Our drive customers keep asking for a small AC servo motor for robot and machine axes, with a holding brake and an absolute encoder. Please design one for the 60 mm frame: 200 W, 0.64 N m rated at 3000 rpm, 1.9 N m peak, 6000 rpm top speed. Our 220 V drive gives it 1.7 A continuous and 5.4 A peak, and guards against overload with its own model. It also supplies 24 V, plus or minus 10 %, for the brake, and 5 V, a 3.6 V backup battery and an RS-485 pair for the encoder. We need 20 bits a turn, and turns counted with the power off. With no power the brake must hold at least 1 N m; it's for holding, not stopping.

It bolts to a machine plate about 250 mm square: 60 mm square flange, 50 h7 pilot 3 mm high, four 5.5 mm holes on a 70 mm circle for M5 cap screws put in from behind. The shaft is 14 h6, sticks out 30 mm, takes a 5 mm key and has an M4 centre hole. Expect 245 N across the middle of the shaft end and 70 N along it. Keep the body within 150 mm behind the flange and within 50 mm of the shaft's centre on the lead side, not counting the leads. Arms carry these, so stay under 2 kg. It has to be IP65 apart from the plugs, in air from -10 to 40 °C. The short leads end in our usual Mini Universal MATE-N-LOK plugs, six ways for power and brake, nine for the encoder.

We'll make 10,000 a year on our own lines, and tooling is fine if it pays back. It's a middle-priced product: no luxury, but it mustn't come back. We have the usual motor maker's press, winding, machining, moulding and electronics shops, and suppliers for castings, forgings, sintered parts, profiles, rubber, sheet work, plating and standard parts.

## Design

## What the numbers ask for

- **Power:** 0.64 N m × 314 rad/s = 201 W.
- **Shaft load:** 245 N acts 15 mm in front of the flange. The bearing centres lie 9.5 and 101 mm behind it, so the front bearing takes 245 × 116 / 91.5 = 311 N and the rear one 66 N.
- **Mass:** I estimate 0.41 kg for an aluminium frame in a 1.5 kg motor. A steel frame of the same shape would weigh 1.2 kg and break the 2 kg limit.
- **Length:** winding, brake, rear bearing and encoder must follow each other within 150 mm.

## Main choices

| Question | Chosen | Rejected, and why |
|---|---|---|
| Poles | Ten, on twelve teeth with one coil each | Four: 2.5 times the flux per pole, which the yoke cannot carry |
| Housing | Extruded sleeve | Die-cast sleeve: 1° of draft over 93.5 mm costs 1.6 mm, and the wall is 2 mm |
| Brake | Springs close it, a coil opens it | Permanent-magnet brake: no play, but it opens only within a band of current. Copper between -10 and 100 °C and ±10 % supply vary the current by 1.8 to 1 |
| Encoder | Magnet on the shaft's end under an angle sensor | Optical disc: to count turns on the battery it must keep lighting an LED, which a magnetic sensor does without |

## Torque from a 56 mm stator

At 1.7 A (2.4 A peak) and five pole pairs, 0.64 N m needs 0.64 / (1.5 × 5 × 2.4) = 0.036 Wb of flux linkage. With 280 turns a phase and a winding factor of 0.933, that is 0.14 mWb a tooth.

- The 3.6 mm teeth, 28 mm long, run at about 1.4 T.
- The yoke is 1.95 mm thick behind the middle of each slot and carries half the flux there at 1.3 T. Four poles would ask for 3.2 T.
- At 6000 rpm the back-EMF between two lines peaks at 0.036 × 3142 × 1.73 = 196 V. The drive has 311 V.

Each coil has 70 turns of 0.45 mm wire. Film lines the slots and stands 2.5 mm proud of the iron, backed by a moulded insulator at each end. A ring board joins the 24 coil ends into a star.

The rotor carries two rows of ten crowned magnets, staggered by 3° against cogging. At 6000 rpm each 1.6 g magnet pulls outward with 0.0016 × 0.0128 × 628² = 8 N. Glue, at 0.08 MPa, and a glass band hold it. The rotor runs 0.35 mm from the stator.

## Getting the heat out

Copper loses 3 × 1.7² × 3.5 Ω = 30 W when hot. Brake coil, friction and iron bring the total to an estimated 48 W. The stator is therefore shrunk into aluminium: 0.09 mm tight when cold and still 0.04 mm tight at 100 °C. I estimate 120 °C at most in the class F winding, still to be tested.

## Shaft and bearings

The 6202 in front locates the shaft. Its outer ring sits between a shoulder and a bore circlip, its inner ring between the shaft's collar and a shaft circlip. The 6001 at the rear floats against a 100 N wave washer. At the worst tolerances I estimate that 74 N remain against 70 N of thrust. The rotor's own weight, about 3 N, and an arm's acceleration can together use up that margin and lift the shaft off its stop, so a stronger washer is needed.

The front bearing takes 311 N across and up to 170 N along, an equivalent load of 0.56 × 311 + 1.8 × 170 = 480 N. That is about 6 % of a 6202's dynamic rating, or some 20,000 hours at 3000 rpm. At the shaft's 14.3 mm circlip groove, 245 N × 19 mm gives 16 MPa, or about 50 MPa with a notch factor of 3. C45 endures some 250 MPa in bending.

## A brake that fits inside the bore

Six springs of 5 N/mm, pressed 3.6 mm, give 108 N. They clamp a friction disc between an armature and a fixed plate. Two faces × 0.35 × 108 N × 17.5 mm = 1.3 N m.

The disc slides on a hexagonal hub keyed to the shaft. Ground spacers of 6.2 mm, less 3 mm of armature and 3 mm of disc, set the 0.2 mm gap. The brake hangs on the rear shield, and its plug is reached through a cover on top.

## Keeping the brake's field off the encoder

The magnet's face is 2.5 mm below the board. The sensor's body, not in the model yet, takes up part of that and leaves about 1.4 mm. A steel screen lies between brake and encoder, and the magnet's hub is brass so that it leads no flux to the sensor. Unevenly spaced screws let carrier and board fit one way only.

## Pieces and processes

| Piece | Material | Process and what it asks |
|---|---|---|
| Housing | Aluminium 6063-T6 | Extruded, sawn, bored, milled, tapped; one section throughout |
| Front and rear shield, rear cover | Aluminium A380 | Die-cast with draft, stock only on machined faces |
| Shaft | Steel C45 | Turned, seal track hardened, ground |
| Stator and rotor laminations | M270-35A | Stamped 0.35 mm sheet, interlocked in the die |
| Insulators, carrier, covers, outlet, bobbin | PBT-GF30 V0 | Injection moulded, with draft |
| Brake body | Mild steel S235 | Turned, milled |
| Armature, brake plate | Steel DC01 | Stamped, ground flat |
| Friction disc | Phenolic (bakelite) | Pressed, faced, broached |
| Brake hub | Steel C45 | Turned, flats milled, keyway broached |
| Magnetic screen | Steel DC01 | Stamped |
| Encoder hub | Brass C360 | Turned |
| Balance plates | Brass C260 | Stamped |
| Brake spacers | Stainless steel 303 | Turned, ground to length |
| Brake springs | Spring steel | Coiled |
| Ring board, encoder board | FR4 | Etched |
| Lead seals | NBR | Pressed in moulds |

Bearings, circlips, lip seal, O-rings, magnets, screws and connectors are bought.

## Mounting, sealing and leads

The housing's corners are cut back to 20 mm from the axis, so an M5 head of 8.5 mm clears the wall by 0.4 mm, and the slightly wider rear cover by 0.2 mm. The front shield's own M3 heads lie 0.6 mm below the flange face.

Three O-rings, squeezed 20 %, seal the spigots. An FKM lip seal closes the shaft; its lip runs at 4.7 m/s at top speed. Rubber seals close the two lead covers and the encoder outlet. The cover screws' holes lie outside the gaskets and are blind.

The power lead leaves forward from the first cover. A ferrule on each jacket takes its pull. The brake cores run under tape along the housing's bore to the second cover. The earth core has slack, so that it comes taut last. The leads end in MATE-N-LOK plugs of six and nine ways; the latter takes 5 V, battery and RS-485 pair.

## Assembly and service

1. Build the rotor on the upright shaft, then press on the front shield with its bearing. Both bearings are pressed on by their inner rings, so no force crosses the balls.
2. Wind the stator, solder its board, and drop it into the housing at 170 °C, guided by a pin.
3. Splice the power lead and lower the housing over the rotor on a guide.
4. Slide on the brake, press on the rear bearing, fit the rear shield, then the shaft seal.
5. Fit the encoder, plug in its lead while the rear cover is 50 mm off, and close up.
6. Fit the lead covers and plugs, calibrate the encoder and store its zero.

Encoder and brake plug can be reached without disturbing the shaft. Stator and housing are replaced together.

## Check against the brief

| Target | Verdict |
|---|---|
| Flange, pilot and shaft sizes | Met: flange 60 mm, pilot 50 h7 × 3 mm, four 5.5 mm holes on 70 mm, shaft 14 h6 × 30 mm (15 mm at its root), keyway 5 mm, M4 |
| 150 mm behind the flange | Met: 135.5 mm |
| 50 mm on the lead side | Met: 42 mm |
| Under 2 kg | Estimated 1.5 kg; to be weighed |
| 0.64 and 1.9 N m | To be tested: I estimate 0.65 and 1.9 N m, almost no margin; if short, the stack must grow into the 14.5 mm left |
| 6000 rpm | To be tested: the back-EMF leaves 115 V in hand |
| 245 N and 70 N on the shaft | Met in shaft and bearings; the washer's margin over 70 N is too thin, and a stronger one is to be tested |
| Brake 1 N m, opening at 24 V ±10 % | 1.3 N m calculated; friction and release to be tested |
| 20 bits, turns counted without power | To be tested; accuracy rests on calibration |
| IP65, -10 to 40 °C | To be tested |
| Middle price at 10,000 a year | Not costed; due before tooling is ordered |

**Weak spots still open:**

- The braked shaft has 1.3° of play at nominal sizes, from the hexagon and the armature's guides. Ask the drive customers whether their axes allow it.
- The winding has no temperature sensor of its own and relies on the drive's model and the encoder's sensor. A stall test must show that they act before 155 °C.
- The power lead's window cuts 3.9 mm into the shrunk length of the housing, where hoop stress is already about 110 MPa. Up to three times that at a hole's edge would pass the yield point of 6063-T6, about 200 MPa. Window and earth screw must move behind the stack; the pin's hole must be worked out, and the whole needs temperature cycling.
- The rear shield's wall is only 1 mm beside its rear O-ring groove. If castings leak there, the carrier's seat must be narrowed.

design.py (build123d, millimetres) builds the pieces and their assembly, and ends with product, the parts list, where each made piece names the folder of its shop programs. Part 1 of 3:

FILE: design.py
"""AC servo motor, 60 mm frame, 200 W, with holding brake and magnetic multi-turn encoder."""

import math
from functools import cache

from build123d import *


# A station (..._AT) is a distance rearward from the flange face. Pieces on the axis have z rearward and y up.

# Frame
FRAME = 60
FLANGE_T = 7.5
HOUSING_END_AT = 101
REAR_SHIELD_T = 5.5
REAR_COVER_L = 29
FLUTE_WALL, FLUTE_R, FLUTE_EDGE_R = 20, 5, 2
HOUSING_L = HOUSING_END_AT - FLANGE_T
REAR_COVER_AT = HOUSING_END_AT + REAR_SHIELD_T
TIE_X, TIE_Y = -26.5, 16  # one of four frame screws, set as a pinwheel
LEAD_IN = 0.5
CAST_STOCK, CAST_FILLET = 0.5, 0.8
OUTER_DRAFT, CORE_DRAFT = 1.5, 3
ROOT_FILLET = 0.5

# Metric screws: pitch and clearance hole
PITCH = {2: 0.4, 2.5: 0.45, 3: 0.5, 4: 0.7}
CLEARANCE = {2: 2.4, 2.5: 2.9, 3: 3.4}
WASHER_ID, WASHER_OD, WASHER_T = 2.7, 6, 0.5  # ISO 7089 M2.5
LOCK_ID, LOCK_OD, LOCK_T = 2.6, 5.1, 0.6  # DIN 127 B M2.5

# Spigots with O-rings 53 x 1.5
FRONT_REGISTER_D, STATOR_BORE_D = 55.4, 56
SPIGOT_L, SPIGOT_PLAY = 5, 0.04
O_RING_ID, O_RING_CORD = 53, 1.5
O_GROOVE_W, O_GROOVE_DEPTH = 2, 1.2

# Front shield: IEC 60072 style flange, pilot 50 h7, four holes on PCD 70
FLANGE_CORNER_D, FLANGE_CORNER_R = 81, 3
BOLT_CIRCLE_D, BOLT_HOLE_D = 70, 5.5
PILOT_D, PILOT_H = 50, 3
RECESS_D, RECESS_FLOOR_AT = 42, 1.5
SEAL_BOSS_D = 30
RIB_W, RIB_TOP_AT = 3.5, -1
NOTCH_W, NOTCH_DEPTH, NOTCH_MOUTH_R = 6.3, 3.6, 1.5
FRONT_HUB_D, FRONT_HUB_END_AT, FRONT_WELL_D, FRONT_WELL_AT = 41.2, 18, 49, 5
SEAL_LIP_D, BEARING_RELIEF_D, BEARING_RELIEF = 23, 30, 0.5

# Lip seal 15 x 26 x 5, bearings 6202 and 6001, circlips DIN 472 35 x 1.5 and DIN 471 15 x 1, wave washer
SEAL_ID, SEAL_OD, SEAL_W, SEAL_AT = 15, 26, 5, -2.5
FRONT_BEARING_ID, FRONT_BEARING_OD, FRONT_BEARING_W, FRONT_BEARING_AT = 15, 35, 11, 4
REAR_BEARING_ID, REAR_BEARING_OD, REAR_BEARING_W, REAR_BEARING_AT = 12, 28, 8, 97
FRONT_RACE_D, REAR_RACE_D = 21.4, 17.1
JOURNAL_OVER = 0.005  # k5
CIRCLIP_T, CIRCLIP_B, CIRCLIP_LUG, CIRCLIP_HOLE, CIRCLIP_GAP = 1.5, 3.4, 5.4, 2.5, 6.8
CIRCLIP_GROOVE_D, CIRCLIP_GROOVE_W = 37, 1.6
CIRCLIP_AT = FRONT_BEARING_AT + FRONT_BEARING_W
SHAFT_CLIP_T, SHAFT_CLIP_B, SHAFT_CLIP_LUG, SHAFT_CLIP_LUG_W, SHAFT_CLIP_HOLE, SHAFT_CLIP_GAP = 1, 2.2, 3.6, 3.4, 1.7, 3.3
SHAFT_GROOVE_D, SHAFT_GROOVE_W = 14.3, 1.1
WAVE_OD, WAVE_ID, WAVE_T, WAVE_H = 27.6, 22, 0.4, 1.4  # 100 N as fitted and 74 N at the least, against 70 N of rated thrust
WAVE_AT = REAR_BEARING_AT + REAR_BEARING_W

# Stator: 12 teeth
TEETH, LAMINATIONS, LAMINATION_T = 12, 80, 0.35
STACK_L, STACK_AT = LAMINATIONS * LAMINATION_T, 25.5
STACK_END_AT = STACK_AT + STACK_L
STATOR_OD, STATOR_ID = STATOR_BORE_D + 0.09, 29  # shrink fit, still tight at 100 C
TOOTH_W, TOOTH_TIP, SLOT_BOTTOM, SLOT_OPENING, SLOT_CORNER_R = 3.6, 15.4, 25.2, 2, 0.2
TOOTH_PITCH = 360 / TEETH
INTERLOCK_D, INTERLOCK_H, INTERLOCK_GRIP, YOKE_CIRCLE_D = 1.2, 0.2, 0.015, 53.2  # half-sheared pegs, which the die presses into the next sheet
DOWEL_D, DOWEL_L, DOWEL_X, DOWEL_AT, DOWEL_PLAY = 2, 4, 7.2, 46, 0.4  # ISO 8752; the stack's notch slides along it, over a tooth
DOWEL_WALL, DOWEL_CHAMFER, DOWEL_SLOT = 0.4, 0.45, 0.24  # a spring pin, which grips its hole, as nothing covers its end
DOWEL_FLOOR = FRAME / 2 - DOWEL_L - DOWEL_PLAY / 2
# Earth insulation: film lines each slot in one length and stands 2.5 proud of the iron; a lapped wedge closes the mouth.
# Every turn has 2.5 of creepage and 2 of air to earthed metal, or more.
FILM_T, WEDGE_LAP = 0.25, 1.5
INSULATOR_OD, INSULATOR_ID, INSULATOR_BASE, INSULATOR_H, INSULATOR_FLAT = 54.8, 29.2, 2.5, 7, 27.1
LINER_L = STACK_L + 2 * INSULATOR_BASE
CHEEK_T, CHEEK_W, INNER_CHEEK_H = 1.5, 6.4, 5
PIN_D, PIN_L, PIN_HOLE_D, PIN_ANGLES = 1.2, 1.5, 1.3, (195, 345)
PEG_D, PEG_H, PEG_CIRCLE_D, PEG_ANGLES = 1.4, 1.4, 32, (45, 135)
# 70 turns take 61 % of a coil side's 21.7 mm2; the lane between two coils is the winding needle's.
COIL_INNER, COIL_OUTER = TOOTH_TIP + FILM_T + WEDGE_LAP, SLOT_BOTTOM - FILM_T
COIL_PLAY, NEEDLE_LANE, COIL_WIRE_D, COIL_TAIL_RADIUS, COIL_TAIL_H = 0.05, 1.5, 0.49, 22.5, 9.4
COIL_HALF_WINDOW = TOOTH_W / 2 + FILM_T
BOARD_T = 1.6
RING_BOARD_OD, RING_BOARD_ID, RING_BOARD_FLAT = 54, 27, 24.8
RING_BOARD_AT = STACK_END_AT + INSULATOR_H
COIL_HOLE_D, PHASE_HOLE_D, PEG_HOLE_D = 0.8, 1.2, 1.7
PHASE_HOLES = [(-5.4, 17), (0, 17.8), (5.4, 17)]  # U, V, W

# Rotor: 10 poles in two staggered rows
POLES, STAGGER = 10, 3
ROTOR_CORE_D, ROTOR_SEAT_D, KNURL_OVER = 23, 16, 0.08
MAGNET_T, MAGNET_EDGE_T, MAGNET_L, MAGNET_GLUE = 2.5, 1.4, STACK_L / 2 - 0.1, 0.03
NUB_W, NUB_H = 0.7, 0.5
BAND_T = 0.15
BALANCE_D, BALANCE_T = 27, 1.9

# Shaft: end 14 h6 x 30, keyway 5 P9 for DIN 6885, centre hole DIN 332 DS M4
SHAFT_D, SHAFT_OUT, SHAFT_CHAMFER = 14, 30, 1
SEAL_TRACK_AT, SEAL_RAMP = -3, 1.4
KEYWAY_W, KEYWAY_DEPTH, KEYWAY_L, KEYWAY_ANGLE = 5, 3, 18, 140
KEYWAY_GRIP = 0.027  # the middle of P9
CENTRE_THREAD, CENTRE_THREAD_L, CENTRE_DRILL_L, CENTRE_SINK_D = 4, 15, 18, 6.7
COLLAR_D, NECK_D, HUB_SEAT_D, WAIST_D, TAIL_D = 19.5, 15.5, 14, 13.7, 8
HUB_L, HUB_OVER, TAIL_END_AT = 10, 0.02, 115
TAIL_PLAY, TAIL_FLAT, TAIL_FLAT_L, TAIL_SINK_D = 0.01, 3.5, 5, 3.6
KEY_W, KEY_L, KEY_DEPTH, KEY_ROOM, KEY_GRIP = 3, 8, 1.8, 1.4, 0.02  # DIN 6885 A 3 x 3 x 8 in a P9 keyway
ROTOR_SEAT_AT = STACK_AT - BALANCE_T
ROTOR_SEAT_END_AT = STACK_END_AT + BALANCE_T + 1

# Holding brake
BRAKE_D, BRAKE_BORE_D, BRAKE_L = 52, 15.5, 19.5
BRAKE_BACK_AT = HOUSING_END_AT - SPIGOT_L
BRAKE_AT = BRAKE_BACK_AT - BRAKE_L
BRAKE_PILOT_D, BRAKE_PILOT_H = 32, 1.5
COIL_GROOVE_ID, COIL_GROOVE_OD, COIL_GROOVE_DEPTH, POTTING = 26, 40, 15, 0.2
BOBBIN_WALL, BOBBIN_EDGE, BOBBIN_L = 1, 0.85, COIL_GROOVE_DEPTH - 2 * POTTING
COIL_D = COIL_GROOVE_OD - 6 * POTTING
BOBBIN_AT = BRAKE_AT + COIL_GROOVE_DEPTH - BOBBIN_L
BRAKE_SCREW_CIRCLE_D, BRAKE_SCREW_ANGLE, BRAKE_TAP_L = 45, 30, 6.5
SPRINGS, SPRING_CIRCLE_D, SPRING_POCKET_D, SPRING_POCKET_L = 6, 46, 4, 9
SPRING_OD, SPRING_WIRE, SPRING_COILS, SPRING_FREE_L = 3.8, 0.6, 8, 12.8
BRAKE_GAP, ARMATURE_T, DISC_T, PLATE_T = 0.2, 3, 3, 2.5  # the tolerances of spacers, armature and disc hold the gap within 0.05
SPRING_L = SPRING_POCKET_L + BRAKE_GAP
ARMATURE_AT = BRAKE_AT - BRAKE_GAP - ARMATURE_T
DISC_AT = ARMATURE_AT - DISC_T
PLATE_AT = DISC_AT - PLATE_T
DISC_D, LINING_ID, DISC_RELIEF, DISC_BOSS_D, DISC_BOSS_L = 39, 31, 0.5, 27, 3
SPACER_D, SPACER_BORE_D, SPACER_L, GUIDE_W = 4.5, 2.7, BRAKE_AT - DISC_AT, 4.65
HUB_AF, HUB_CORNER_D, HUB_COLLAR_L, HUB_ROOM = 19, 21.4, 3.5, 1.3
DISC_PLAY, DISC_CORNER_R = 0.08, 1  # milled flats in a broached hexagon: with the armature's guides, the braked shaft has 1.3 degrees of play
HUB_AT = ARMATURE_AT - HUB_ROOM - HUB_L
BRAKE_FLAT = 24.5  # on plate and armature: the brake cores pass over it
LEAD_SLOT_W, LEAD_SLOT_DEPTH = 6.5, 13  # open to the pole face, so that the coil goes in with its socket on
BRAKE_SOCKET_W, BRAKE_SOCKET_L, BRAKE_SOCKET_H, BRAKE_SOCKET_Y, BRAKE_SOCKET_WALL = 6, 4.5, 6, 21, 0.5
BRAKE_SOCKET_AT = BRAKE_AT + LEAD_SLOT_DEPTH - BRAKE_SOCKET_L / 2
BRAKE_PLUG_H, BRAKE_PLUG_FLOOR, BRAKE_WAY_PITCH = 6.8, 1.2, 2
TAPE_AT, TAPE_L, TAPE_W, TAPE_T, TAPE_WAY_W, TAPE_WAY_H = 65.5, 6, 14, 0.2, 2.6, 1.3

# Rear shield
REAR_WEB_T, REAR_WELL_D, REAR_HUB_D, REAR_RIB_W = 3, 50, 34, 5
TAIL_BORE_D, CARRIER_SEAT_D, CARRIER_SEAT_AT = 22, 51.5, 108.5
CARRIER_SCREW_CIRCLE_D, CARRIER_SCREW_ANGLES = 42, (90, 205, 330)  # uneven, so that the carrier fits one way
HEAD_SEAT_D, HEAD_SEAT_DEPTH = 5, 2.8

# Encoder: a two-pole magnet on the shaft's axis, 1.4 under a 21-bit magnetoresistive angle sensor
SCREEN_D, SCREEN_BORE_D, SCREEN_T = 51, 15, 0.91
CARRIER_AT = CARRIER_SEAT_AT + SCREEN_T
CARRIER_D, CARRIER_BORE_D, CARRIER_T = 51.3, 28, 2
GUARD_T, GUARD_H, CARRIER_RIB_T, GATE_FLAT = 1.5, 8, 1.2, 24.6
POST_D, POST_HOLE_D, POST_CIRCLE_D, POST_ANGLES = 4.8, 1.8, 38, (40, 140, 280)  # uneven, so that the board fits one way
ENCODER_BOARD_D, ENCODER_BOARD_FLAT, ENCODER_BOARD_HOLE_D, ENCODER_BOARD_AT = 45, 17, 2.4, 122.5
TARGET_D, TARGET_T, TARGET_SEAT, TARGET_GLUE = 10, 2.5, 2, 0.04
TARGET_HUB_D, TARGET_HUB_T, TARGET_SLEEVE_L, TARGET_VENT_D = 14, 2.5, 5, 3
TARGET_AT = TAIL_END_AT + TARGET_HUB_T
SET_SCREW_D, SET_SCREW_L, SET_SCREW_Z = 3, 3, -2.2
WAYS, WAY_PITCH = 7, 1.25  # JST GH
SOCKET_W, SOCKET_L, SOCKET_H, SOCKET_RADIUS, SOCKET_ANGLE = 12, 4.1, 4.3, 12, 180
PLUG_W, PLUG_L, PLUG_H, PLUG_FLOOR, PLUG_GRIP = 10, 5.7, 3, 0.7, 0.05

# Rear cover
COVER_OVER, COVER_DRAFT, COVER_EDGE_R = 0.2, 1, 1
COVER_SEAT_R, COVER_SEAT_DEPTH = 3.1, 5
COVER_ROOM_D, COVER_ROOM_DRAFT, COVER_FLOOR_T, COVER_FLOOR_R = 54.8, 2, 2.8, 2
OUTLET_PAD_Y, OUTLET_PAD_MARGIN = 29.5, 0.2
OUTLET_RIB_W, OUTLET_RIB_Y, OUTLET_RIB_AT, OUTLET_TAP_L, OUTLET_DRILL_L = 4.2, 24, 113.5, 3.7, 4.4

# Lead covers
POWER_COVER_AT, BRAKE_COVER_AT = 49, 82
LEAD_COVER_W, LEAD_COVER_L, LEAD_COVER_H, LEAD_COVER_R = 29, 23.5, 12, 2
LEAD_COVER_TOP_W, LEAD_COVER_SHOULDER, LEAD_COVER_LEDGE, LEAD_COVER_DRAFT, LEAD_COVER_EDGE_R = 16, 4.5, 1, 1, 0.6
LEAD_SCREW_X, LEAD_SCREW_Y, SCALLOP_D = 12.3, 8.9, 3.7
LEAD_TAP_L, LEAD_DRILL_L = 3.1, 3.7  # blind, as they lie outside the gaskets
COLLAR_R, COLLAR_Z, COLLAR_OUT, COLLAR_LEAN = 5.2, 5.5, 1.5, 4
LEAD_COVER_WALL, LEAD_COVER_LIP, LEAD_FOOT_R, LEAD_BOSS_R, COLLAR_NECK_R = 2, 0.85, 2.2, 3.5, 4.2
GASKET_T, GASKET_ROOM, COLLAR_SQUEEZE, SADDLE_W, SADDLE_L = 1.6, 1.25, 0.35, 11, 4.6
COLLAR_NECK_L, FORK_R = 3, 3.6  # behind the collar, a fork takes the pull of the lead's ferrule
FERRULE_WALL, FERRULE_L, POWER_FERRULE_AT, ENCODER_FERRULE_Y = 0.8, 3, 42.05, 23.55
POWER_LEAD_D, ENCODER_LEAD_D = 7, 6
WINDOWS = [(54.4, 11.5, 9.5), (76, 9.5, 7.5), (BRAKE_SOCKET_AT, 10.5, 8)]  # station, width and length of the wire ways
WINDOW_R, GROMMET_WALL, GROMMET_L = 3, 0.8, 2
EARTH_X, EARTH_AT = 9, 47.3
EARTH_PAD_AT, EARTH_PAD_W, EARTH_PAD_L, EARTH_PAD_R, EARTH_PAD_DEPTH = 48.7, 6, 8.6, 2.5, 0.15  # milled, and masked from the paint
LUG_T, LUG_D, LUG_BARREL_D, LUG_NECK, LUG_BARREL_L, LUG_TURN, LUG_RISE = 0.8, 5, 2.6, 3.4, 3.6, 198, 25
SPLICE_D, SPLICE_L, SPLICE_PITCH, SPLICE_AT, SPLICE_Z, SPLICE_DIP, SPLICE_BED_W = 2.6, 6, 3, 48.3, 5.2, 22, 7.2

# Encoder outlet
OUTLET_AT = 122
OUTLET_W, OUTLET_L, OUTLET_R, OUTLET_BASE_H, OUTLET_H = 22.5, 16, 2.5, 5, 9.5
TURRET_W, TURRET_L, TURRET_R, TURRET_TAPER = 14.5, 12, 2, 20
OUTLET_SCREW_X, OUTLET_SCREW_Y, OUTLET_SCALLOP_D = 8.5, 5.2, 4.9
BUSH_D, BUSH_H, BUSH_TAPER, BUSH_SQUEEZE, OUTLET_WAY_D = 8.8, 6.6, 5, 0.3, 6.4
BUSH_FLANGE_D, BUSH_RECESS_D, OUTLET_CORE_X, OUTLET_CORE_D = 11.6, 13, 8.8, 2.8

# Lead plugs: Mini Universal MATE-N-LOK
CONTACT_PITCH, SILO_W, SILO_L, PLUG_BODY_L, CAVITY_D, CAVITY_L = 4.14, 3.4, 9.6, 14, 2.8, 6

AXIS_HEIGHT = FRAME / 2 + POWER_LEAD_D
UP = (Align.CENTER, Align.CENTER, Align.MIN)
DOWN = (Align.CENTER, Align.CENTER, Align.MAX)
FLIP = Rot(Y=180)


def slope(degrees):
    return math.tan(math.radians(degrees))


def turned(x, y, degrees):
    c, s = math.cos(math.radians(degrees)), math.sin(math.radians(degrees))
    return x * c - y * s, x * s + y * c


def circle_points(d, count, start=0):
    return [turned(d / 2, 0, start + 360 * k / count) for k in range(count)]


def four_corners(x, y):
    return [(x, y), (-x, y), (-x, -y), (x, -y)]


TIE_SCREWS = [turned(TIE_X, TIE_Y, 90 * k) for k in range(4)]
SHIELD_SCREWS = [(-x, y) for x, y in TIE_SCREWS]  # the rear shield's own
BOLT_HOLES = circle_points(BOLT_CIRCLE_D, 4, 45)
BRAKE_SCREWS = circle_points(BRAKE_SCREW_CIRCLE_D, 3, BRAKE_SCREW_ANGLE)
SPRING_POCKETS = circle_points(SPRING_CIRCLE_D, SPRINGS)
CARRIER_SCREWS = [turned(CARRIER_SCREW_CIRCLE_D / 2, 0, angle) for angle in CARRIER_SCREW_ANGLES]
POSTS = [turned(POST_CIRCLE_D / 2, 0, angle) for angle in POST_ANGLES]
STATOR_INTERLOCKS = circle_points(YOKE_CIRCLE_D, 4, 45)
ROTOR_INTERLOCKS = circle_points((ROTOR_CORE_D + ROTOR_SEAT_D) / 2, POLES // 2)
PINS = [turned(YOKE_CIRCLE_D / 2, 0, angle) for angle in PIN_ANGLES]
PEGS = [turned(PEG_CIRCLE_D / 2, 0, angle) for angle in PEG_ANGLES]
TOOTH_ANGLES = [TOOTH_PITCH * (k + 0.5) for k in range(TEETH)]
COIL_TAILS = [turned(COIL_TAIL_RADIUS, side * COIL_HALF_WINDOW, angle) for angle in TOOTH_ANGLES for side in (-1, 1)]
LEAD_SCREWS = four_corners(LEAD_SCREW_X, LEAD_SCREW_Y)
OUTLET_SCREWS = four_corners(OUTLET_SCREW_X, OUTLET_SCREW_Y)
FRONT_TAP_L, REAR_TAP_L, DRILL_EXTRA = 8, 7, 2


# ---------------------------------------------------------------- shared sketches and features


def half_section(points, rounded=(), radius=CAST_FILLET):
    """A face to revolve about z, from (radius, z) points; the corners listed in rounded get a fillet."""
    with BuildSketch(Plane.XZ) as section:
        with BuildLine():
            Polyline(*points, close=True)
        make_face()
        if rounded:
            fillet([section.vertices().sort_by_distance((*points[k], 0))[0] for k in rounded], radius)
    return section.sketch


def inside_corners(part):
    """The edges at which two faces meet in a sharp hollow."""
    normals = {}
    for face in part.faces():
        for edge in face.edges():
            normals.setdefault(edge, []).append(face.normal_at(edge @ 0.5))
    return [edge for edge, pair in normals.items()
            if pair[0].dot(pair[-1]) < 0.95 and part.is_inside(edge @ 0.5 + (pair[0] - pair[-1]).normalized() * 0.05)]


def tapped_hole(thread, thread_l, drill_l):
    """Cutter for a blind tapped hole that enters at z = 0 toward -z, with its tap drill's point."""
    r, core = thread / 2, (thread - PITCH[thread]) / 2
    with BuildPart() as cutter:
        points = [(0, 0), (r, 0), (r, -thread_l), (core, -thread_l), (core, -drill_l), (0, -drill_l - core * slope(20))]
        revolve(half_section(points), Axis.Z)
    return cutter.part


def fluted_outline(z=0, grow=0):
    """The square body with a flute at each corner, which leaves room for the mounting bolts."""
    side, flute = FRAME + 2 * grow, FRAME / 2
    with BuildSketch(Plane.XY.offset(z)) as outline:
        Rectangle(side, side)
        with GridLocations(2 * (FLUTE_WALL + grow) + flute, 2 * (FLUTE_WALL + grow) + flute, 2, 2):
            RectangleRounded(flute, flute, FLUTE_R - grow, mode=Mode.SUBTRACT)
        fillet([v for v in outline.vertices() if max(abs(v.X), abs(v.Y)) > side / 2 - 0.01], FLUTE_EDGE_R + grow)
    return outline.sketch


def spigot_points(bore, root, way):
    """The outside of a spigot from its root at z = root to its tip, with the O-ring groove and a lead-in."""
    r, floor, land = (bore - SPIGOT_PLAY) / 2, bore / 2 - O_GROOVE_DEPTH, (SPIGOT_L - O_GROOVE_W) / 2
    steps = [(r, 0), (r, land), (floor, land), (floor, land + O_GROOVE_W), (r, land + O_GROOVE_W),
             (r, SPIGOT_L - LEAD_IN), (r - LEAD_IN, SPIGOT_L)]
    return [(radius, root + way * along) for radius, along in steps]


def corner_pads(points, radius, z):
    """At each screw, a pad that is round about the screw and runs out through the corner."""
    with BuildSketch(Plane.XY.offset(z)) as pads:
        with Locations(*[(x + math.copysign(radius, x), y + math.copysign(radius, y)) for x, y in points]):
            RectangleRounded(4 * radius, 4 * radius, radius)
    return pads.sketch


# ---------------------------------------------------------------- frame


def screw_notch():
    """Round about a frame screw, and open to the flange's edge through a rounded mouth."""
    mouth = -FRAME / 2 - NOTCH_MOUTH_R / 4
    with BuildSketch() as notch:
        with Locations((TIE_X - NOTCH_W / 3, TIE_Y)):
            SlotCenterToCenter(2 * NOTCH_W / 3, NOTCH_W)
        with Locations((mouth, TIE_Y)):
            Rectangle(NOTCH_W, 2 * NOTCH_W, align=(Align.MAX, Align.CENTER))
        fillet([v for v in notch.vertices() if abs(v.X - mouth) < 0.01 and abs(v.Y - TIE_Y) < 0.6 * NOTCH_W], NOTCH_MOUTH_R)
    return notch.sketch


@cache
def front_shield_casting():
    face, back, tip = -CAST_STOCK, FLANGE_T + CAST_STOCK, -PILOT_H - CAST_STOCK
    spigot_end, hub_end = FLANGE_T + SPIGOT_L + CAST_STOCK, FRONT_HUB_END_AT + CAST_STOCK
    lip_front, lip_back = SEAL_AT + SEAL_W - CAST_STOCK, FRONT_BEARING_AT + CAST_STOCK
    lean, k = (RECESS_FLOOR_AT - tip) * slope(CORE_DRAFT), slope(CORE_DRAFT)
    seal, lip, seat = SEAL_OD / 2 - CAST_STOCK, SEAL_LIP_D / 2 - CAST_STOCK, FRONT_BEARING_OD / 2 - CAST_STOCK
    pilot, spigot, hub, well = PILOT_D / 2 + CAST_STOCK, FRONT_REGISTER_D / 2 + CAST_STOCK, FRONT_HUB_D / 2, FRONT_WELL_D / 2
    points = [(seal, tip), (SEAL_BOSS_D / 2, tip), (SEAL_BOSS_D / 2 + lean, RECESS_FLOOR_AT), (RECESS_D / 2 - lean, RECESS_FLOOR_AT),
              (RECESS_D / 2, tip), (pilot, tip), (pilot + k * (face - tip), face), (spigot, face), (spigot + k * (spigot_end - back), back),
              (spigot, spigot_end), (well + k * (spigot_end - FRONT_WELL_AT), spigot_end), (well, FRONT_WELL_AT),
              (hub + k * (hub_end - FRONT_WELL_AT), FRONT_WELL_AT), (hub, hub_end), (seat, hub_end),
              (seat - k * (hub_end - lip_back), lip_back), (lip, lip_back), (lip - k * (lip_back - lip_front), lip_front),
              (seal - k * (lip_front - tip), lip_front)]
    with BuildPart() as casting:
        with BuildSketch(Plane.XY.offset(back)) as flange:
            Rectangle(FRAME, FRAME)
            Circle(FLANGE_CORNER_D / 2, mode=Mode.INTERSECT)
            fillet(flange.vertices(), FLANGE_CORNER_R)
        extrude(amount=face - back, taper=OUTER_DRAFT)
        Cylinder(pilot + 1, 4 * FLANGE_T, mode=Mode.SUBTRACT)
        revolve(half_section(points, (2, 3, 11, 12, 15, 18)), Axis.Z)
        for angle in range(45, 360, 90):  # ribs in the recess
            with BuildSketch(Plane.XY.offset(RECESS_FLOOR_AT + 0.5)):
                with Locations(Rot(Z=angle) * Pos((SEAL_BOSS_D + RECESS_D) / 4, 0)):
                    Rectangle((RECESS_D - SEAL_BOSS_D) / 2 + 2, RIB_W + 1)
            extrude(amount=RIB_TOP_AT - RECESS_FLOOR_AT - 0.5, taper=8)
        for angle in range(0, 360, 90):  # edge notches for the frame screws
            extrude(Pos(Z=NOTCH_DEPTH) * Rot(Z=angle) * screw_notch(), tip - NOTCH_DEPTH, taper=-CORE_DRAFT, mode=Mode.SUBTRACT)
        fillet(inside_corners(casting.part), ROOT_FILLET)
        with Locations(*[(x, y, face) for x, y in BOLT_HOLES]):  # cored for the drill
            cored = BOLT_HOLE_D / 2 - 0.3
            Cone(cored, cored - k * (back - face), back - face, align=UP, mode=Mode.SUBTRACT)
    return casting.part


def front_shield_profiles():
    """The turned profiles of the front and of the back, each from the rim to the bore."""
    rim, pilot, seal, seat = FLANGE_CORNER_D / 2 + 1, PILOT_D / 2, SEAL_OD / 2, FRONT_BEARING_OD / 2
    seal_floor, relief = SEAL_AT + SEAL_W, FRONT_BEARING_AT - BEARING_RELIEF
    groove, groove_end, spigot_end = CIRCLIP_GROOVE_D / 2, CIRCLIP_AT + CIRCLIP_GROOVE_W, FLANGE_T + SPIGOT_L
    between = (FRONT_HUB_D + FRONT_WELL_D) / 4
    front = [(rim, 0), (pilot, 0), (pilot, 0.3 - PILOT_H), (pilot - 0.3, -PILOT_H), (seal + 0.15, -PILOT_H), (seal, 0.4 - PILOT_H),
             (seal, seal_floor), (SEAL_LIP_D / 2, seal_floor)]
    back = [(rim, FLANGE_T), *spigot_points(FRONT_REGISTER_D, FLANGE_T, 1), (between, spigot_end), (between, FRONT_HUB_END_AT),
            (seat + LEAD_IN, FRONT_HUB_END_AT), (seat, FRONT_HUB_END_AT - LEAD_IN), (seat, groove_end), (groove, groove_end),
            (groove, CIRCLIP_AT), (seat, CIRCLIP_AT), (seat, FRONT_BEARING_AT), (BEARING_RELIEF_D / 2, FRONT_BEARING_AT),
            (BEARING_RELIEF_D / 2 - 2 * BEARING_RELIEF, relief), (SEAL_LIP_D / 2, relief)]
    return front, back


def make_front_shield():
    front, back = front_shield_profiles()
    with BuildPart() as shield:
        add(front_shield_casting())
        revolve(half_section(front + back[::-1]), Axis.Z, mode=Mode.INTERSECT)
        with Locations(*BOLT_HOLES):
            Hole(BOLT_HOLE_D / 2)
        with Locations(*TIE_SCREWS):
            Hole(CLEARANCE[3] / 2)
    return shield.part


def housing_bore():
    """The bore from the front mouth to the rear mouth: front register, stator shoulder, stator seat and rear register."""
    front, rear, shoulder, ramp = FRONT_REGISTER_D / 2, STATOR_BORE_D / 2, STACK_AT - FLANGE_T, 1
    return [(front + ramp * slope(20), 0), (front, ramp), (front, shoulder), (rear, shoulder),
            (rear, HOUSING_L - ramp), (rear + ramp * slope(20), HOUSING_L)]


def housing_top_holes():
    """The lead cover screws' places on the top face, as (x, z)."""
    return [(x, at + y - FLANGE_T) for at in (POWER_COVER_AT, BRAKE_COVER_AT) for x, y in LEAD_SCREWS]


def make_housing():
    top = Plane((0, FRAME / 2, 0), x_dir=(1, 0, 0), z_dir=(0, -1, 0))  # looks inward; its y is the housing's z
    wall = 8
    with BuildPart() as housing:
        extrude(fluted_outline(), HOUSING_L)
        revolve(half_section([(0, 0), *housing_bore(), (0, HOUSING_L)]), Axis.Z, mode=Mode.SUBTRACT)
        with Locations(*[Pos(x, y) * Rot(X=180) for x, y in TIE_SCREWS]):
            add(tapped_hole(3, FRONT_TAP_L, FRONT_TAP_L + DRILL_EXTRA), mode=Mode.SUBTRACT)
        for thread, points in ((3, TIE_SCREWS), (2.5, SHIELD_SCREWS)):
            with Locations(*[(x, y, HOUSING_L) for x, y in points]):
                add(tapped_hole(thread, REAR_TAP_L, REAR_TAP_L + DRILL_EXTRA), mode=Mode.SUBTRACT)
        with BuildSketch(top):
            for at, width, length in WINDOWS:
                with Locations((0, at - FLANGE_T)):
                    RectangleRounded(width, length, WINDOW_R)
            with Locations((-EARTH_X, EARTH_AT - FLANGE_T)):
                Circle(2.5 / 2)
            with Locations((DOWEL_X, DOWEL_AT - FLANGE_T)):
                Circle(DOWEL_D / 2)
        extrude(amount=wall, mode=Mode.SUBTRACT)
        with BuildSketch(top):  # bare metal under the earth lug
            with Locations((-EARTH_X, EARTH_PAD_AT - FLANGE_T)):
                RectangleRounded(EARTH_PAD_W, EARTH_PAD_L, EARTH_PAD_R)
        extrude(amount=EARTH_PAD_DEPTH, mode=Mode.SUBTRACT)
        with Locations(*[Pos(x, FRAME / 2, z) * Rot(X=-90) for x, z in housing_top_holes()]):
            add(tapped_hole(2, LEAD_TAP_L, LEAD_DRILL_L), mode=Mode.SUBTRACT)
    return housing.part


@cache
def rear_shield_casting():
    k, stock = slope(2), CAST_STOCK
    front, back, web = -SPIGOT_L - stock, REAR_SHIELD_T + SPIGOT_L + stock, REAR_WEB_T - SPIGOT_L
    tip, top = front - BRAKE_PILOT_H, CARRIER_SEAT_AT - HOUSING_END_AT + stock
    floor = WAVE_AT + WAVE_H - HOUSING_END_AT - stock
    seat, pilot, spigot = REAR_BEARING_OD / 2 - stock, BRAKE_PILOT_D / 2 + stock, STATOR_BORE_D / 2 + stock
    well, hub, lip = REAR_WELL_D / 2, REAR_HUB_D / 2, TAIL_BORE_D / 2 - stock
    points = [(seat, tip), (pilot, tip), (pilot + k * BRAKE_PILOT_H, front), (spigot, front), (spigot + k * SPIGOT_L, -stock),
              (spigot + k * SPIGOT_L, REAR_SHIELD_T + stock), (spigot, back), (well + k * (back - web), back), (well, web),
              (hub + k * (top - web), web), (hub, top), (lip, top), (lip - k * (top - floor), floor), (seat - k * (floor - tip), floor)]
    with BuildPart() as casting:
        extrude(fluted_outline(-stock), REAR_SHIELD_T + 2 * stock)
        draft(casting.faces().sort_by(Axis.Z)[1:-1], Plane.XY.offset(-stock), OUTER_DRAFT)
        Cylinder(spigot - 1, 4 * REAR_SHIELD_T, mode=Mode.SUBTRACT)
        revolve(half_section(points, (8, 9, 13)), Axis.Z)
        for angle in CARRIER_SCREW_ANGLES:  # ribs that take the carrier's screws
            with BuildSketch(Plane.XY.offset(web - 1)):
                with Locations(Rot(Z=angle) * Pos((hub + well) / 2, 0)):
                    Rectangle(well - hub + 4, REAR_RIB_W + 1)
            extrude(amount=top - web + 1, taper=CORE_DRAFT)
        fillet(inside_corners(casting.part), ROOT_FILLET)
    return casting.part


def rear_shield_profiles():
    """The turned profiles of the brake side and of the encoder side, each from the rim to the bore."""
    rim, seat, pilot = FRAME * 0.6 + 1, REAR_BEARING_OD / 2, (BRAKE_PILOT_D - SPIGOT_PLAY) / 2
    tip, floor, end = -SPIGOT_L - BRAKE_PILOT_H, WAVE_AT + WAVE_H - HOUSING_END_AT, REAR_SHIELD_T + SPIGOT_L
    carrier, top = CARRIER_SEAT_D / 2, CARRIER_SEAT_AT - HOUSING_END_AT
    front = [(rim, 0), *spigot_points(STATOR_BORE_D, 0, -1), (pilot, -SPIGOT_L), (pilot, tip + 0.3), (pilot - 0.3, tip),
             (seat + LEAD_IN, tip), (seat, tip + LEAD_IN), (seat, floor), (TAIL_BORE_D / 2, floor)]
    back = [(rim, REAR_SHIELD_T), *spigot_points(STATOR_BORE_D, REAR_SHIELD_T, 1), (carrier + 0.3, end), (carrier, end - 0.3),
            (carrier, top), (TAIL_BORE_D / 2, top)]
    return front, back


def make_rear_shield():
    front, back = rear_shield_profiles()
    with BuildPart() as shield:
        add(rear_shield_casting())
        revolve(half_section(front + back[::-1]), Axis.Z, mode=Mode.INTERSECT)
        with Locations(*TIE_SCREWS):
            Hole(CLEARANCE[3] / 2)
        with Locations(*[(x, y, REAR_SHIELD_T) for x, y in SHIELD_SCREWS]):
            CounterBoreHole(CLEARANCE[2.5] / 2, HEAD_SEAT_D / 2, HEAD_SEAT_DEPTH)
        with Locations(*[(x, y, REAR_WEB_T - SPIGOT_L) for x, y in BRAKE_SCREWS]):
            Hole(CLEARANCE[2.5] / 2)
            Cylinder(HEAD_SEAT_D / 2, 2 * CAST_FILLET, align=UP, mode=Mode.SUBTRACT)
        with Locations(*[(x, y, CARRIER_SEAT_AT - HOUSING_END_AT) for x, y in CARRIER_SCREWS]):
            add(tapped_hole(2.5, REAR_TAP_L, REAR_TAP_L + DRILL_EXTRA), mode=Mode.SUBTRACT)
    return shield.part


@cache
def rear_cover_casting():
    with BuildPart() as casting:
        extrude(fluted_outline(-CAST_STOCK, COVER_OVER), REAR_COVER_L + CAST_STOCK)
        draft(casting.faces().sort_by(Axis.Z)[1:-1], Plane.XY.offset(-CAST_STOCK), COVER_DRAFT)
        fillet(casting.edges().group_by(Axis.Z)[-1], COVER_EDGE_R)
        extrude(corner_pads(TIE_SCREWS, COVER_SEAT_R, REAR_COVER_L - COVER_SEAT_DEPTH), 2 * COVER_SEAT_DEPTH,
                taper=-CORE_DRAFT, mode=Mode.SUBTRACT)
        fillet(inside_corners(casting.part), ROOT_FILLET)
        mouth, floor = COVER_ROOM_D / 2, REAR_COVER_L - COVER_FLOOR_T
        room = [(0, -CAST_STOCK), (mouth, -CAST_STOCK), (mouth - (floor + CAST_STOCK) * slope(COVER_ROOM_DRAFT), floor), (0, floor)]
        revolve(half_section(room, (2,), COVER_FLOOR_R), Axis.Z, mode=Mode.SUBTRACT)
        rib_h, rib_end = OUTLET_PAD_Y - OUTLET_RIB_Y - 1.5, OUTLET_RIB_AT - REAR_COVER_AT
        with BuildSketch(Plane.XY.offset(rib_end)):  # two ribs keep the outlet's screw holes blind
            with Locations((0, OUTLET_RIB_Y + rib_h / 2)), GridLocations(2 * OUTLET_SCREW_X, 0, 2, 1):
                RectangleRounded(OUTLET_RIB_W, rib_h, 1)
        extrude(amount=floor - rib_end + 0.5, taper=-COVER_ROOM_DRAFT)
    return casting.part


def rear_cover_mouth():
    """The turned mouth, from the face inward."""
    r, ramp, depth = STATOR_BORE_D / 2, 1, SPIGOT_L + 0.5
    return [(r + ramp * slope(20), 0), (r, ramp), (r, depth), (COVER_ROOM_D / 2 - 1, depth)]


def make_rear_cover():
    pad = Plane((0, OUTLET_PAD_Y, OUTLET_AT - REAR_COVER_AT), x_dir=(1, 0, 0), z_dir=(0, -1, 0))
    mouth = rear_cover_mouth()
    with BuildPart() as cover:
        add(rear_cover_casting())
        split(bisect_by=Plane.XY)
        revolve(half_section([(0, 0), *mouth, (0, mouth[-1][1])]), Axis.Z, mode=Mode.SUBTRACT)
        with Locations(*TIE_SCREWS):
            Hole(CLEARANCE[3] / 2)
        with BuildSketch(pad):  # milled flat under the outlet
            RectangleRounded(OUTLET_W + 2 * OUTLET_PAD_MARGIN, OUTLET_L + 2 * OUTLET_PAD_MARGIN, OUTLET_R + OUTLET_PAD_MARGIN)
        extrude(amount=-2, mode=Mode.SUBTRACT)
        with BuildSketch(pad):
            Circle(OUTLET_WAY_D / 2)
        extrude(amount=8, mode=Mode.SUBTRACT)
        with Locations(*[pad.location * Pos(x, y) * FLIP for x, y in OUTLET_SCREWS]):
            add(tapped_hole(2.5, OUTLET_TAP_L, OUTLET_DRILL_L), mode=Mode.SUBTRACT)
    return cover.part


# ---------------------------------------------------------------- stator


def slot_side(inset):
    """One side of the slot that lies along +x, from its lip to the middle of its bottom."""
    half, tip, flank = TOOTH_PITCH / 2, TOOTH_TIP + inset, -TOOTH_W / 2 - inset
    lip = (tip - SLOT_OPENING / 2 * math.sin(math.radians(half))) / math.cos(math.radians(half))
    bottom = SLOT_BOTTOM - inset
    return [(lip, SLOT_OPENING / 2), turned(tip, flank, half), turned(bottom, flank, half), (bottom / math.cos(math.radians(half)), 0)]


def mirrored(side):
    """A side that ends on the x axis, and its mirror image."""
    return side + [(x, -y) for x, y in side[-2::-1]]


def slot_outline():
    return mirrored([(STATOR_ID / 2 - 1, SLOT_OPENING / 2), *slot_side(0)])


def rounded_corners(points):
    """A face in the slot, rounded at its corners against the teeth."""
    with BuildSketch() as face:
        Polygon(*points[::-1], align=None)
        fillet([v for v in face.vertices() if abs(v.Y) > SLOT_OPENING / 2 + FILM_T], SLOT_CORNER_R)
    return face.sketch


def slotted_ring(outside, inside, notches):
    """The stator's outline, with a notch for the dowel at each x of notches."""
    slot = rounded_corners(slot_outline())
    with BuildSketch() as outline:
        Circle(outside / 2)
        Circle(inside / 2, mode=Mode.SUBTRACT)
        with PolarLocations(0, TEETH):
            add(slot, mode=Mode.SUBTRACT)
        with Locations(*[(x, DOWEL_FLOOR) for x in notches]):
            RectangleRounded(DOWEL_D + DOWEL_PLAY, DOWEL_L, SLOT_CORNER_R, align=(Align.CENTER, Align.MIN), mode=Mode.SUBTRACT)
    return outline.sketch


def lamination(outline, interlocks, last):
    """Each sheet's pegs lock in the pits of the next. The last sheet of a pack is pierced instead, so that the packs part in the die."""
    with BuildPart() as sheet:
        extrude(outline, LAMINATION_T)
        with Locations(*interlocks):
            Cylinder(INTERLOCK_D / 2, LAMINATION_T if last else INTERLOCK_H, align=UP, mode=Mode.SUBTRACT)
        if not last:
            with Locations(*[(x, y, LAMINATION_T) for x, y in interlocks]):
                Cylinder((INTERLOCK_D + INTERLOCK_GRIP) / 2, INTERLOCK_H, align=UP)
    return sheet.part


def stator_outline():
    slotted = slotted_ring(STATOR_OD, STATOR_ID, [DOWEL_X])
    with BuildSketch() as outline:
        add(slotted)
        with Locations(*PINS):
            Circle(PIN_HOLE_D / 2, mode=Mode.SUBTRACT)
    return outline.sketch


def make_stator_lamination():
    return lamination(stator_outline(), STATOR_INTERLOCKS, False)


def make_stator_end_lamination():
    return lamination(stator_outline(), STATOR_INTERLOCKS, True)


def make_insulator():
    """Covers one end of the stack (z = 0), in which two pins place it, and backs the liners' ends."""
    base = slotted_ring(INSULATOR_OD, INSULATOR_ID, [DOWEL_X, -DOWEL_X])
    inner = INSULATOR_ID / 2 + 0.1
    with BuildPart() as insulator:
        extrude(base, INSULATOR_BASE)
        split(bisect_by=Plane.YZ.offset(INSULATOR_FLAT), keep=Keep.BOTTOM)  # keeps the gate's vestige off the housing
        with BuildSketch(Plane.XY.offset(INSULATOR_BASE)):  # cheeks keep the turns on the teeth; the outer ones carry the ring board
            with PolarLocations(SLOT_BOTTOM + CHEEK_T / 2, TEETH, TOOTH_PITCH / 2):
                Rectangle(CHEEK_T, CHEEK_W)
            with Locations((0, DOWEL_FLOOR)):  # the dowel passes over them
                Rectangle(INSULATOR_OD, DOWEL_L, align=(Align.CENTER, Align.MIN), mode=Mode.SUBTRACT)
        extrude(amount=INSULATOR_H - INSULATOR_BASE, taper=1)
        with BuildSketch(Plane.XY.offset(INSULATOR_BASE)):
            with PolarLocations((inner + COIL_INNER) / 2, TEETH, TOOTH_PITCH / 2):
                Rectangle(COIL_INNER - inner, TOOTH_W - 0.2)
        extrude(amount=INNER_CHEEK_H - INSULATOR_BASE, taper=1)
        peg_l = INSULATOR_H + PEG_H - INNER_CHEEK_H
        with Locations(*[(x, y, INNER_CHEEK_H) for x, y in PEGS]):
            Cone(PEG_D / 2 + 0.05, PEG_D / 2 - 0.05, peg_l, align=UP)
        with Locations(*PINS):
            Cone(PIN_D / 2 - 0.1, PIN_D / 2, PIN_L, align=DOWN)
    return insulator.part


def make_slot_liner():
    """Lies on the iron from lip to lip."""
    outside, inside = rounded_corners(mirrored(slot_side(0))), rounded_corners(mirrored(slot_side(FILM_T)))
    with BuildPart() as liner:
        with BuildSketch():
            add(outside)
            add(inside, mode=Mode.SUBTRACT)
            Rectangle(2 * COIL_INNER, SLOT_OPENING, mode=Mode.SUBTRACT)
        extrude(amount=LINER_L)
    return liner.part


def make_slot_wedge():
    """A channel that bridges the slot's mouth inside the liner, and laps it up both flanks."""
    outside, inside = rounded_corners(mirrored(slot_side(FILM_T))), rounded_corners(mirrored(slot_side(2 * FILM_T)))
    leg_end = turned(COIL_INNER, -COIL_HALF_WINDOW - FILM_T, TOOTH_PITCH / 2)[0] - 2 * COIL_PLAY
    with BuildPart() as wedge:
        with BuildSketch():
            add(outside)
            add(inside, mode=Mode.SUBTRACT)
            with Locations((leg_end, 0)):
                Rectangle(STATOR_OD, STATOR_OD, align=(Align.MIN, Align.CENTER), mode=Mode.SUBTRACT)
        extrude(amount=LINER_L)
    return wedge.part


def make_coil():
    """70 turns round the tooth that lies along +x, with both ends standing up at the rear."""
    half_l = LINER_L / 2
    with BuildPart() as coil:
        for radius in (COIL_INNER + COIL_PLAY, COIL_OUTER - 2 * COIL_PLAY):
            build = radius * slope(TOOTH_PITCH / 2) - COIL_HALF_WINDOW - NEEDLE_LANE / 2
            with BuildSketch(Plane.YZ.offset(radius)):
                RectangleRounded(2 * (COIL_HALF_WINDOW + build), 2 * (half_l + build), build + 0.1)
        loft(ruled=True)
        Box(2 * STATOR_OD, 2 * COIL_HALF_WINDOW, 2 * half_l, mode=Mode.SUBTRACT)
        with Locations(*[(COIL_TAIL_RADIUS, side * COIL_HALF_WINDOW, half_l + 1) for side in (-1, 1)]):
            Cylinder(COIL_WIRE_D / 2, COIL_TAIL_H - INSULATOR_BASE - 1, align=UP)
    return coil.part


def make_ring_board():
    with BuildPart() as board:
        with BuildSketch():
            Circle(RING_BOARD_OD / 2)
            with Locations((0, RING_BOARD_FLAT)):  # the cores pass over this flat
                Rectangle(RING_BOARD_OD, RING_BOARD_OD, align=(Align.CENTER, Align.MIN), mode=Mode.SUBTRACT)
            Circle(RING_BOARD_ID / 2, mode=Mode.SUBTRACT)
            for d, points in ((COIL_HOLE_D, COIL_TAILS), (PHASE_HOLE_D, PHASE_HOLES), (PEG_HOLE_D, PEGS)):
                with Locations(*points):
                    Circle(d / 2, mode=Mode.SUBTRACT)
        extrude(amount=BOARD_T)
    return board.part

# ---------------------------------------------------------------- rotor


def shaft_profile(stock=0):
    """From the tip to the tail, as (radius, station); stock lies on the ground diameters."""
    end, tip = SHAFT_D / 2 + stock, -SHAFT_OUT
    front, rear = (FRONT_BEARING_ID + JOURNAL_OVER) / 2 + stock, (REAR_BEARING_ID + JOURNAL_OVER) / 2 + stock
    collar, seat, neck = COLLAR_D / 2, (ROTOR_SEAT_D + KNURL_OVER) / 2, NECK_D / 2
    hub, waist, tail = (HUB_SEAT_D + HUB_OVER) / 2 + stock, WAIST_D / 2, (TAIL_D - TAIL_PLAY) / 2 + stock
    hub_end, journal_end = HUB_AT + HUB_L, WAVE_AT + LEAD_IN
    return [(SHAFT_D / 2 - SHAFT_CHAMFER, tip), (end, tip + SHAFT_CHAMFER + stock), (end, SEAL_TRACK_AT - SEAL_RAMP), (front, SEAL_TRACK_AT),
            (front, CIRCLIP_AT), (collar - 0.3, CIRCLIP_AT), (collar, CIRCLIP_AT + 0.3), (collar, ROTOR_SEAT_AT), (seat, ROTOR_SEAT_AT),
            (seat, ROTOR_SEAT_END_AT), (neck, ROTOR_SEAT_END_AT + 1), (neck, HUB_AT), (hub, HUB_AT), (hub, hub_end),
            (waist, hub_end + LEAD_IN), (waist, REAR_BEARING_AT), (rear, REAR_BEARING_AT), (rear, WAVE_AT - stock),
            (rear - stock - LEAD_IN, journal_end), (tail, journal_end), (tail, TAIL_END_AT - LEAD_IN - stock), (tail - stock - LEAD_IN, TAIL_END_AT)]


def make_shaft():
    with BuildPart() as shaft:
        revolve(half_section([(0, -SHAFT_OUT), *shaft_profile(), (0, TAIL_END_AT)]), Axis.Z)
        tip = Pos(Z=-SHAFT_OUT) * Rot(X=180)
        with Locations(tip):
            add(tapped_hole(CENTRE_THREAD, CENTRE_THREAD_L, CENTRE_DRILL_L), mode=Mode.SUBTRACT)
        for end, sink in ((tip, CENTRE_SINK_D), (Pos(Z=TAIL_END_AT), TAIL_SINK_D)):
            with Locations(end):
                Cone(0, sink / 2, sink / 2 / slope(30), align=DOWN, mode=Mode.SUBTRACT)
        with Locations((0, 0, FRONT_BEARING_AT - SHAFT_GROOVE_W)):
            add(ring(COLLAR_D, SHAFT_GROOVE_D, SHAFT_GROOVE_W), mode=Mode.SUBTRACT)
        with Locations((TAIL_FLAT, 0, TAIL_END_AT - TAIL_FLAT_L)):  # for the encoder hub's set screw
            Box(TAIL_D, TAIL_D, TAIL_FLAT_L, align=(Align.MIN, Align.CENTER, Align.MIN), mode=Mode.SUBTRACT)
        with BuildSketch(Plane.YZ.offset(SHAFT_D / 2 - KEYWAY_DEPTH)):  # runs out at the tip
            with Locations((0, -SHAFT_OUT)):
                SlotOverall(2 * KEYWAY_L, KEYWAY_W - KEYWAY_GRIP, rotation=90)
        extrude(amount=SHAFT_D, mode=Mode.SUBTRACT)
        with BuildSketch(Plane.YZ.offset(HUB_SEAT_D / 2 - KEY_DEPTH)):
            with Locations((0, HUB_AT + HUB_L / 2)):
                SlotOverall(KEY_L, KEY_W - KEY_GRIP, rotation=90)
        extrude(amount=SHAFT_D, mode=Mode.SUBTRACT)
    return shaft.part


def rotor_outline():
    with BuildSketch() as outline:
        Circle(ROTOR_CORE_D / 2)
        with PolarLocations(ROTOR_CORE_D / 2, POLES, 180 / POLES):  # nubs space the magnets
            RectangleRounded(2 * NUB_H, NUB_W, 0.2)
        Circle(ROTOR_SEAT_D / 2, mode=Mode.SUBTRACT)
    return outline.sketch


def make_rotor_lamination():
    return lamination(rotor_outline(), ROTOR_INTERLOCKS, False)


def make_rotor_end_lamination():
    return lamination(rotor_outline(), ROTOR_INTERLOCKS, True)


def make_magnet():
    """Crowned, for a sinusoidal field."""
    seat, crown = ROTOR_CORE_D / 2 + MAGNET_GLUE, ROTOR_CORE_D / 2 + MAGNET_T
    foot, edge = [turned(radius, -NUB_W / 2 - MAGNET_GLUE, 180 / POLES) for radius in (seat, seat + MAGNET_EDGE_T)]
    with BuildPart() as magnet:
        with BuildSketch():
            with BuildLine():
                ThreePointArc((foot[0], -foot[1]), (seat, 0), foot)
                Line(foot, edge)
                ThreePointArc(edge, (crown, 0), (edge[0], -edge[1]))
                Line((edge[0], -edge[1]), (foot[0], -foot[1]))
            make_face()
        extrude(amount=MAGNET_L)
    return magnet.part


def ring(outside, inside, length):
    with BuildPart() as plain:
        Cylinder(outside / 2, length, align=UP)
        Hole(inside / 2)
    return plain.part


def make_magnet_band():
    over = ROTOR_CORE_D + 2 * MAGNET_T
    return ring(over + 2 * BAND_T, over, STACK_L)


def make_balance_plate():
    return ring(BALANCE_D, ROTOR_SEAT_D, BALANCE_T)


# ---------------------------------------------------------------- brake


def brake_body_profile():
    """Round the section: pole face, rim, back, pilot recess, bore, coil groove."""
    rim, bore, pilot, recess = BRAKE_D / 2, BRAKE_BORE_D / 2, BRAKE_PILOT_D / 2, BRAKE_L - BRAKE_PILOT_H - 0.2
    return [(COIL_GROOVE_OD / 2, 0), (rim - 0.3, 0), (rim, 0.3), (rim, BRAKE_L - 0.3), (rim - 0.3, BRAKE_L), (pilot + 0.3, BRAKE_L),
            (pilot, BRAKE_L - 0.3), (pilot, recess), (bore, recess), (bore, 0), (COIL_GROOVE_ID / 2, 0),
            (COIL_GROOVE_ID / 2, COIL_GROOVE_DEPTH), (COIL_GROOVE_OD / 2, COIL_GROOVE_DEPTH)]


def make_brake_body():
    with BuildPart() as body:
        revolve(half_section(brake_body_profile()), Axis.Z)
        with Locations(*[Pos(x, y) * face for x, y in BRAKE_SCREWS for face in (FLIP, Pos(Z=BRAKE_L))]):
            add(tapped_hole(2.5, BRAKE_TAP_L, BRAKE_TAP_L + DRILL_EXTRA), mode=Mode.SUBTRACT)
        with Locations(*SPRING_POCKETS):
            Cylinder(SPRING_POCKET_D / 2, SPRING_POCKET_L, align=UP, mode=Mode.SUBTRACT)
        with Locations((0, (COIL_GROOVE_ID + COIL_GROOVE_OD) / 4)):
            Box(LEAD_SLOT_W, BRAKE_D, LEAD_SLOT_DEPTH, align=(Align.CENTER, Align.MIN, Align.MIN), mode=Mode.SUBTRACT)
    return body.part


def make_brake_bobbin():
    bore, rim, wall = (COIL_GROOVE_ID + POTTING) / 2, (COIL_GROOVE_OD - POTTING) / 2, BOBBIN_WALL
    half = [(bore + BOBBIN_L / 2 * slope(1), 0), (rim, 0), (rim, BOBBIN_EDGE), (bore + wall, wall)]
    with BuildPart() as bobbin:
        revolve(half_section([*half, *[(radius, BOBBIN_L - z) for radius, z in half[::-1]], (bore, BOBBIN_L / 2)], (3, 4), wall / 2), Axis.Z)
        split(bisect_by=Plane.YZ.offset(COIL_D / 2), keep=Keep.BOTTOM)  # a flat for the gate
    return bobbin.part


def make_brake_coil():
    inner, outer, length = (COIL_GROOVE_ID + POTTING) / 2 + BOBBIN_WALL, COIL_D / 2, BOBBIN_L - 2 * BOBBIN_WALL
    with BuildPart() as coil:
        revolve(half_section([(inner, 0), (outer, 0), (outer, length), (inner, length)], (0, 3), BOBBIN_WALL / 2), Axis.Z)
    return coil.part


def make_brake_socket():
    """Top entry, its mouth toward +z, with a slot for the plug's key."""
    inside_w, inside_l = BRAKE_SOCKET_W - 2 * BRAKE_SOCKET_WALL, BRAKE_SOCKET_L - 2 * BRAKE_SOCKET_WALL
    with BuildPart() as socket:
        Box(BRAKE_SOCKET_W, BRAKE_SOCKET_L, BRAKE_SOCKET_H, align=UP)
        with Locations((0, 0, BRAKE_PLUG_FLOOR)):
            Box(inside_w - PLUG_GRIP, inside_l, BRAKE_SOCKET_H, align=UP, mode=Mode.SUBTRACT)
            Box(inside_w / 3, BRAKE_SOCKET_L, BRAKE_SOCKET_H, align=(Align.CENTER, Align.MAX, Align.MIN), mode=Mode.SUBTRACT)
    return socket.part


def make_brake_plug():
    width, length = BRAKE_SOCKET_W - 2 * BRAKE_SOCKET_WALL, BRAKE_SOCKET_L - 2 * BRAKE_SOCKET_WALL
    with BuildPart() as plug:
        Box(width, length, BRAKE_PLUG_H, align=UP)
        Box(width / 3, BRAKE_SOCKET_L / 2, BRAKE_PLUG_H, align=(Align.CENTER, Align.MAX, Align.MIN))
        with Locations((0, 0, BRAKE_PLUG_H)), GridLocations(BRAKE_WAY_PITCH, 0, 2, 1):
            Box(1.4, 1.8, 2, align=DOWN, mode=Mode.SUBTRACT)
    return plug.part


def make_core_tape():
    """Holds the two brake cores flat against the top of the housing's bore."""
    bore = STATOR_BORE_D / 2
    with BuildPart() as tape:
        with BuildSketch():
            Circle(bore)
            Circle(bore - TAPE_T, mode=Mode.SUBTRACT)
            for wall, mode in ((TAPE_T, Mode.ADD), (0, Mode.SUBTRACT)):
                with Locations((0, bore)):
                    RectangleRounded(TAPE_WAY_W + 2 * wall, 2 * (TAPE_WAY_H + wall), 0.5 + wall, mode=mode)
            Circle(bore, mode=Mode.INTERSECT)
            Rectangle(TAPE_W, FRAME, align=(Align.CENTER, Align.MIN), mode=Mode.INTERSECT)
        extrude(amount=TAPE_L)
    return tape.part


def brake_outline(bore):
    """Of plate and armature. Three flats, so that one lies under the brake cores whichever way they are put on."""
    with BuildSketch() as outline:
        Circle(BRAKE_D / 2)
        RegularPolygon(BRAKE_FLAT, 3, major_radius=False, rotation=BRAKE_SCREW_ANGLE, mode=Mode.INTERSECT)
        Circle(bore / 2, mode=Mode.SUBTRACT)
    return outline.sketch


def make_armature():
    outline = brake_outline(BRAKE_BORE_D)
    with BuildPart() as armature:
        with BuildSketch():
            add(outline)
            with PolarLocations((BRAKE_SCREW_CIRCLE_D + GUIDE_W) / 2, 3, BRAKE_SCREW_ANGLE):  # these ride on the spacers
                SlotCenterToCenter(GUIDE_W, GUIDE_W, mode=Mode.SUBTRACT)
        extrude(amount=ARMATURE_T)
    return armature.part


def make_brake_plate():
    with BuildPart() as plate:
        extrude(brake_outline(LINING_ID), PLATE_T)
        with Locations(*BRAKE_SCREWS):
            Hole(CLEARANCE[2.5] / 2)
    return plate.part


def disc_bore(stock=0):
    with BuildSketch() as bore:
        RegularPolygon((HUB_AF + DISC_PLAY - stock) / 2, 6, major_radius=False)
        fillet(bore.vertices(), DISC_CORNER_R)
    return bore.sketch


def make_friction_disc(stock=0):
    """Only its outer ring rubs; the boss reaches through the plate and rides on the hub. stock: on the armature's side and in the bore, as moulded."""
    rim, boss, lining, web = DISC_D / 2, DISC_BOSS_D / 2, LINING_ID / 2, DISC_T - DISC_RELIEF
    points = [(0, -DISC_BOSS_L), (boss - DISC_BOSS_L * slope(1), -DISC_BOSS_L), (boss, 0), (rim, 0), (rim, DISC_T + stock),
              (lining + stock, DISC_T + stock), (lining - DISC_RELIEF, web), (0, web)]
    with BuildPart() as disc:
        revolve(half_section(points, (2,)), Axis.Z)
        extrude(Pos(Z=web) * disc_bore(stock), -web - DISC_BOSS_L, taper=-0.6 if stock else 0, mode=Mode.SUBTRACT)
        chamfer(disc.faces().sort_by(Axis.Z)[0].inner_wires()[0].edges(), LEAD_IN + stock / 3)
    return disc.part


def brake_hub_profile():
    """Round the section: collar's face, rim, lead-in for the disc, bore."""
    bore, corner = HUB_SEAT_D / 2, HUB_CORNER_D / 2
    return [(bore + 0.3, 0), (corner - LEAD_IN, 0), (corner, LEAD_IN), (corner, HUB_L - 3 * LEAD_IN), (corner - 3 * LEAD_IN, HUB_L),
            (bore + 0.3, HUB_L), (bore, HUB_L - 0.3), (bore, 0.3)]


def make_brake_hub():
    with BuildPart() as hub:
        revolve(half_section(brake_hub_profile()), Axis.Z)
        with BuildSketch(Plane.XY.offset(HUB_COLLAR_L)):  # six flats
            Circle(HUB_CORNER_D)
            RegularPolygon(HUB_AF / 2, 6, major_radius=False, mode=Mode.SUBTRACT)
        extrude(amount=HUB_L, mode=Mode.SUBTRACT)
        Box(HUB_SEAT_D / 2 + KEY_ROOM, KEY_W, HUB_L, align=(Align.MIN, Align.CENTER, Align.MIN), mode=Mode.SUBTRACT)
    return hub.part


def make_hub_key():
    with BuildPart() as key:
        with BuildSketch(Plane.YZ):
            SlotOverall(KEY_L, KEY_W, rotation=90)
        extrude(amount=KEY_W)
    return key.part


def make_brake_spring():
    return ring(SPRING_OD, SPRING_OD - 2 * SPRING_WIRE, SPRING_L)


def make_brake_spacer():
    return ring(SPACER_D, SPACER_BORE_D, SPACER_L)
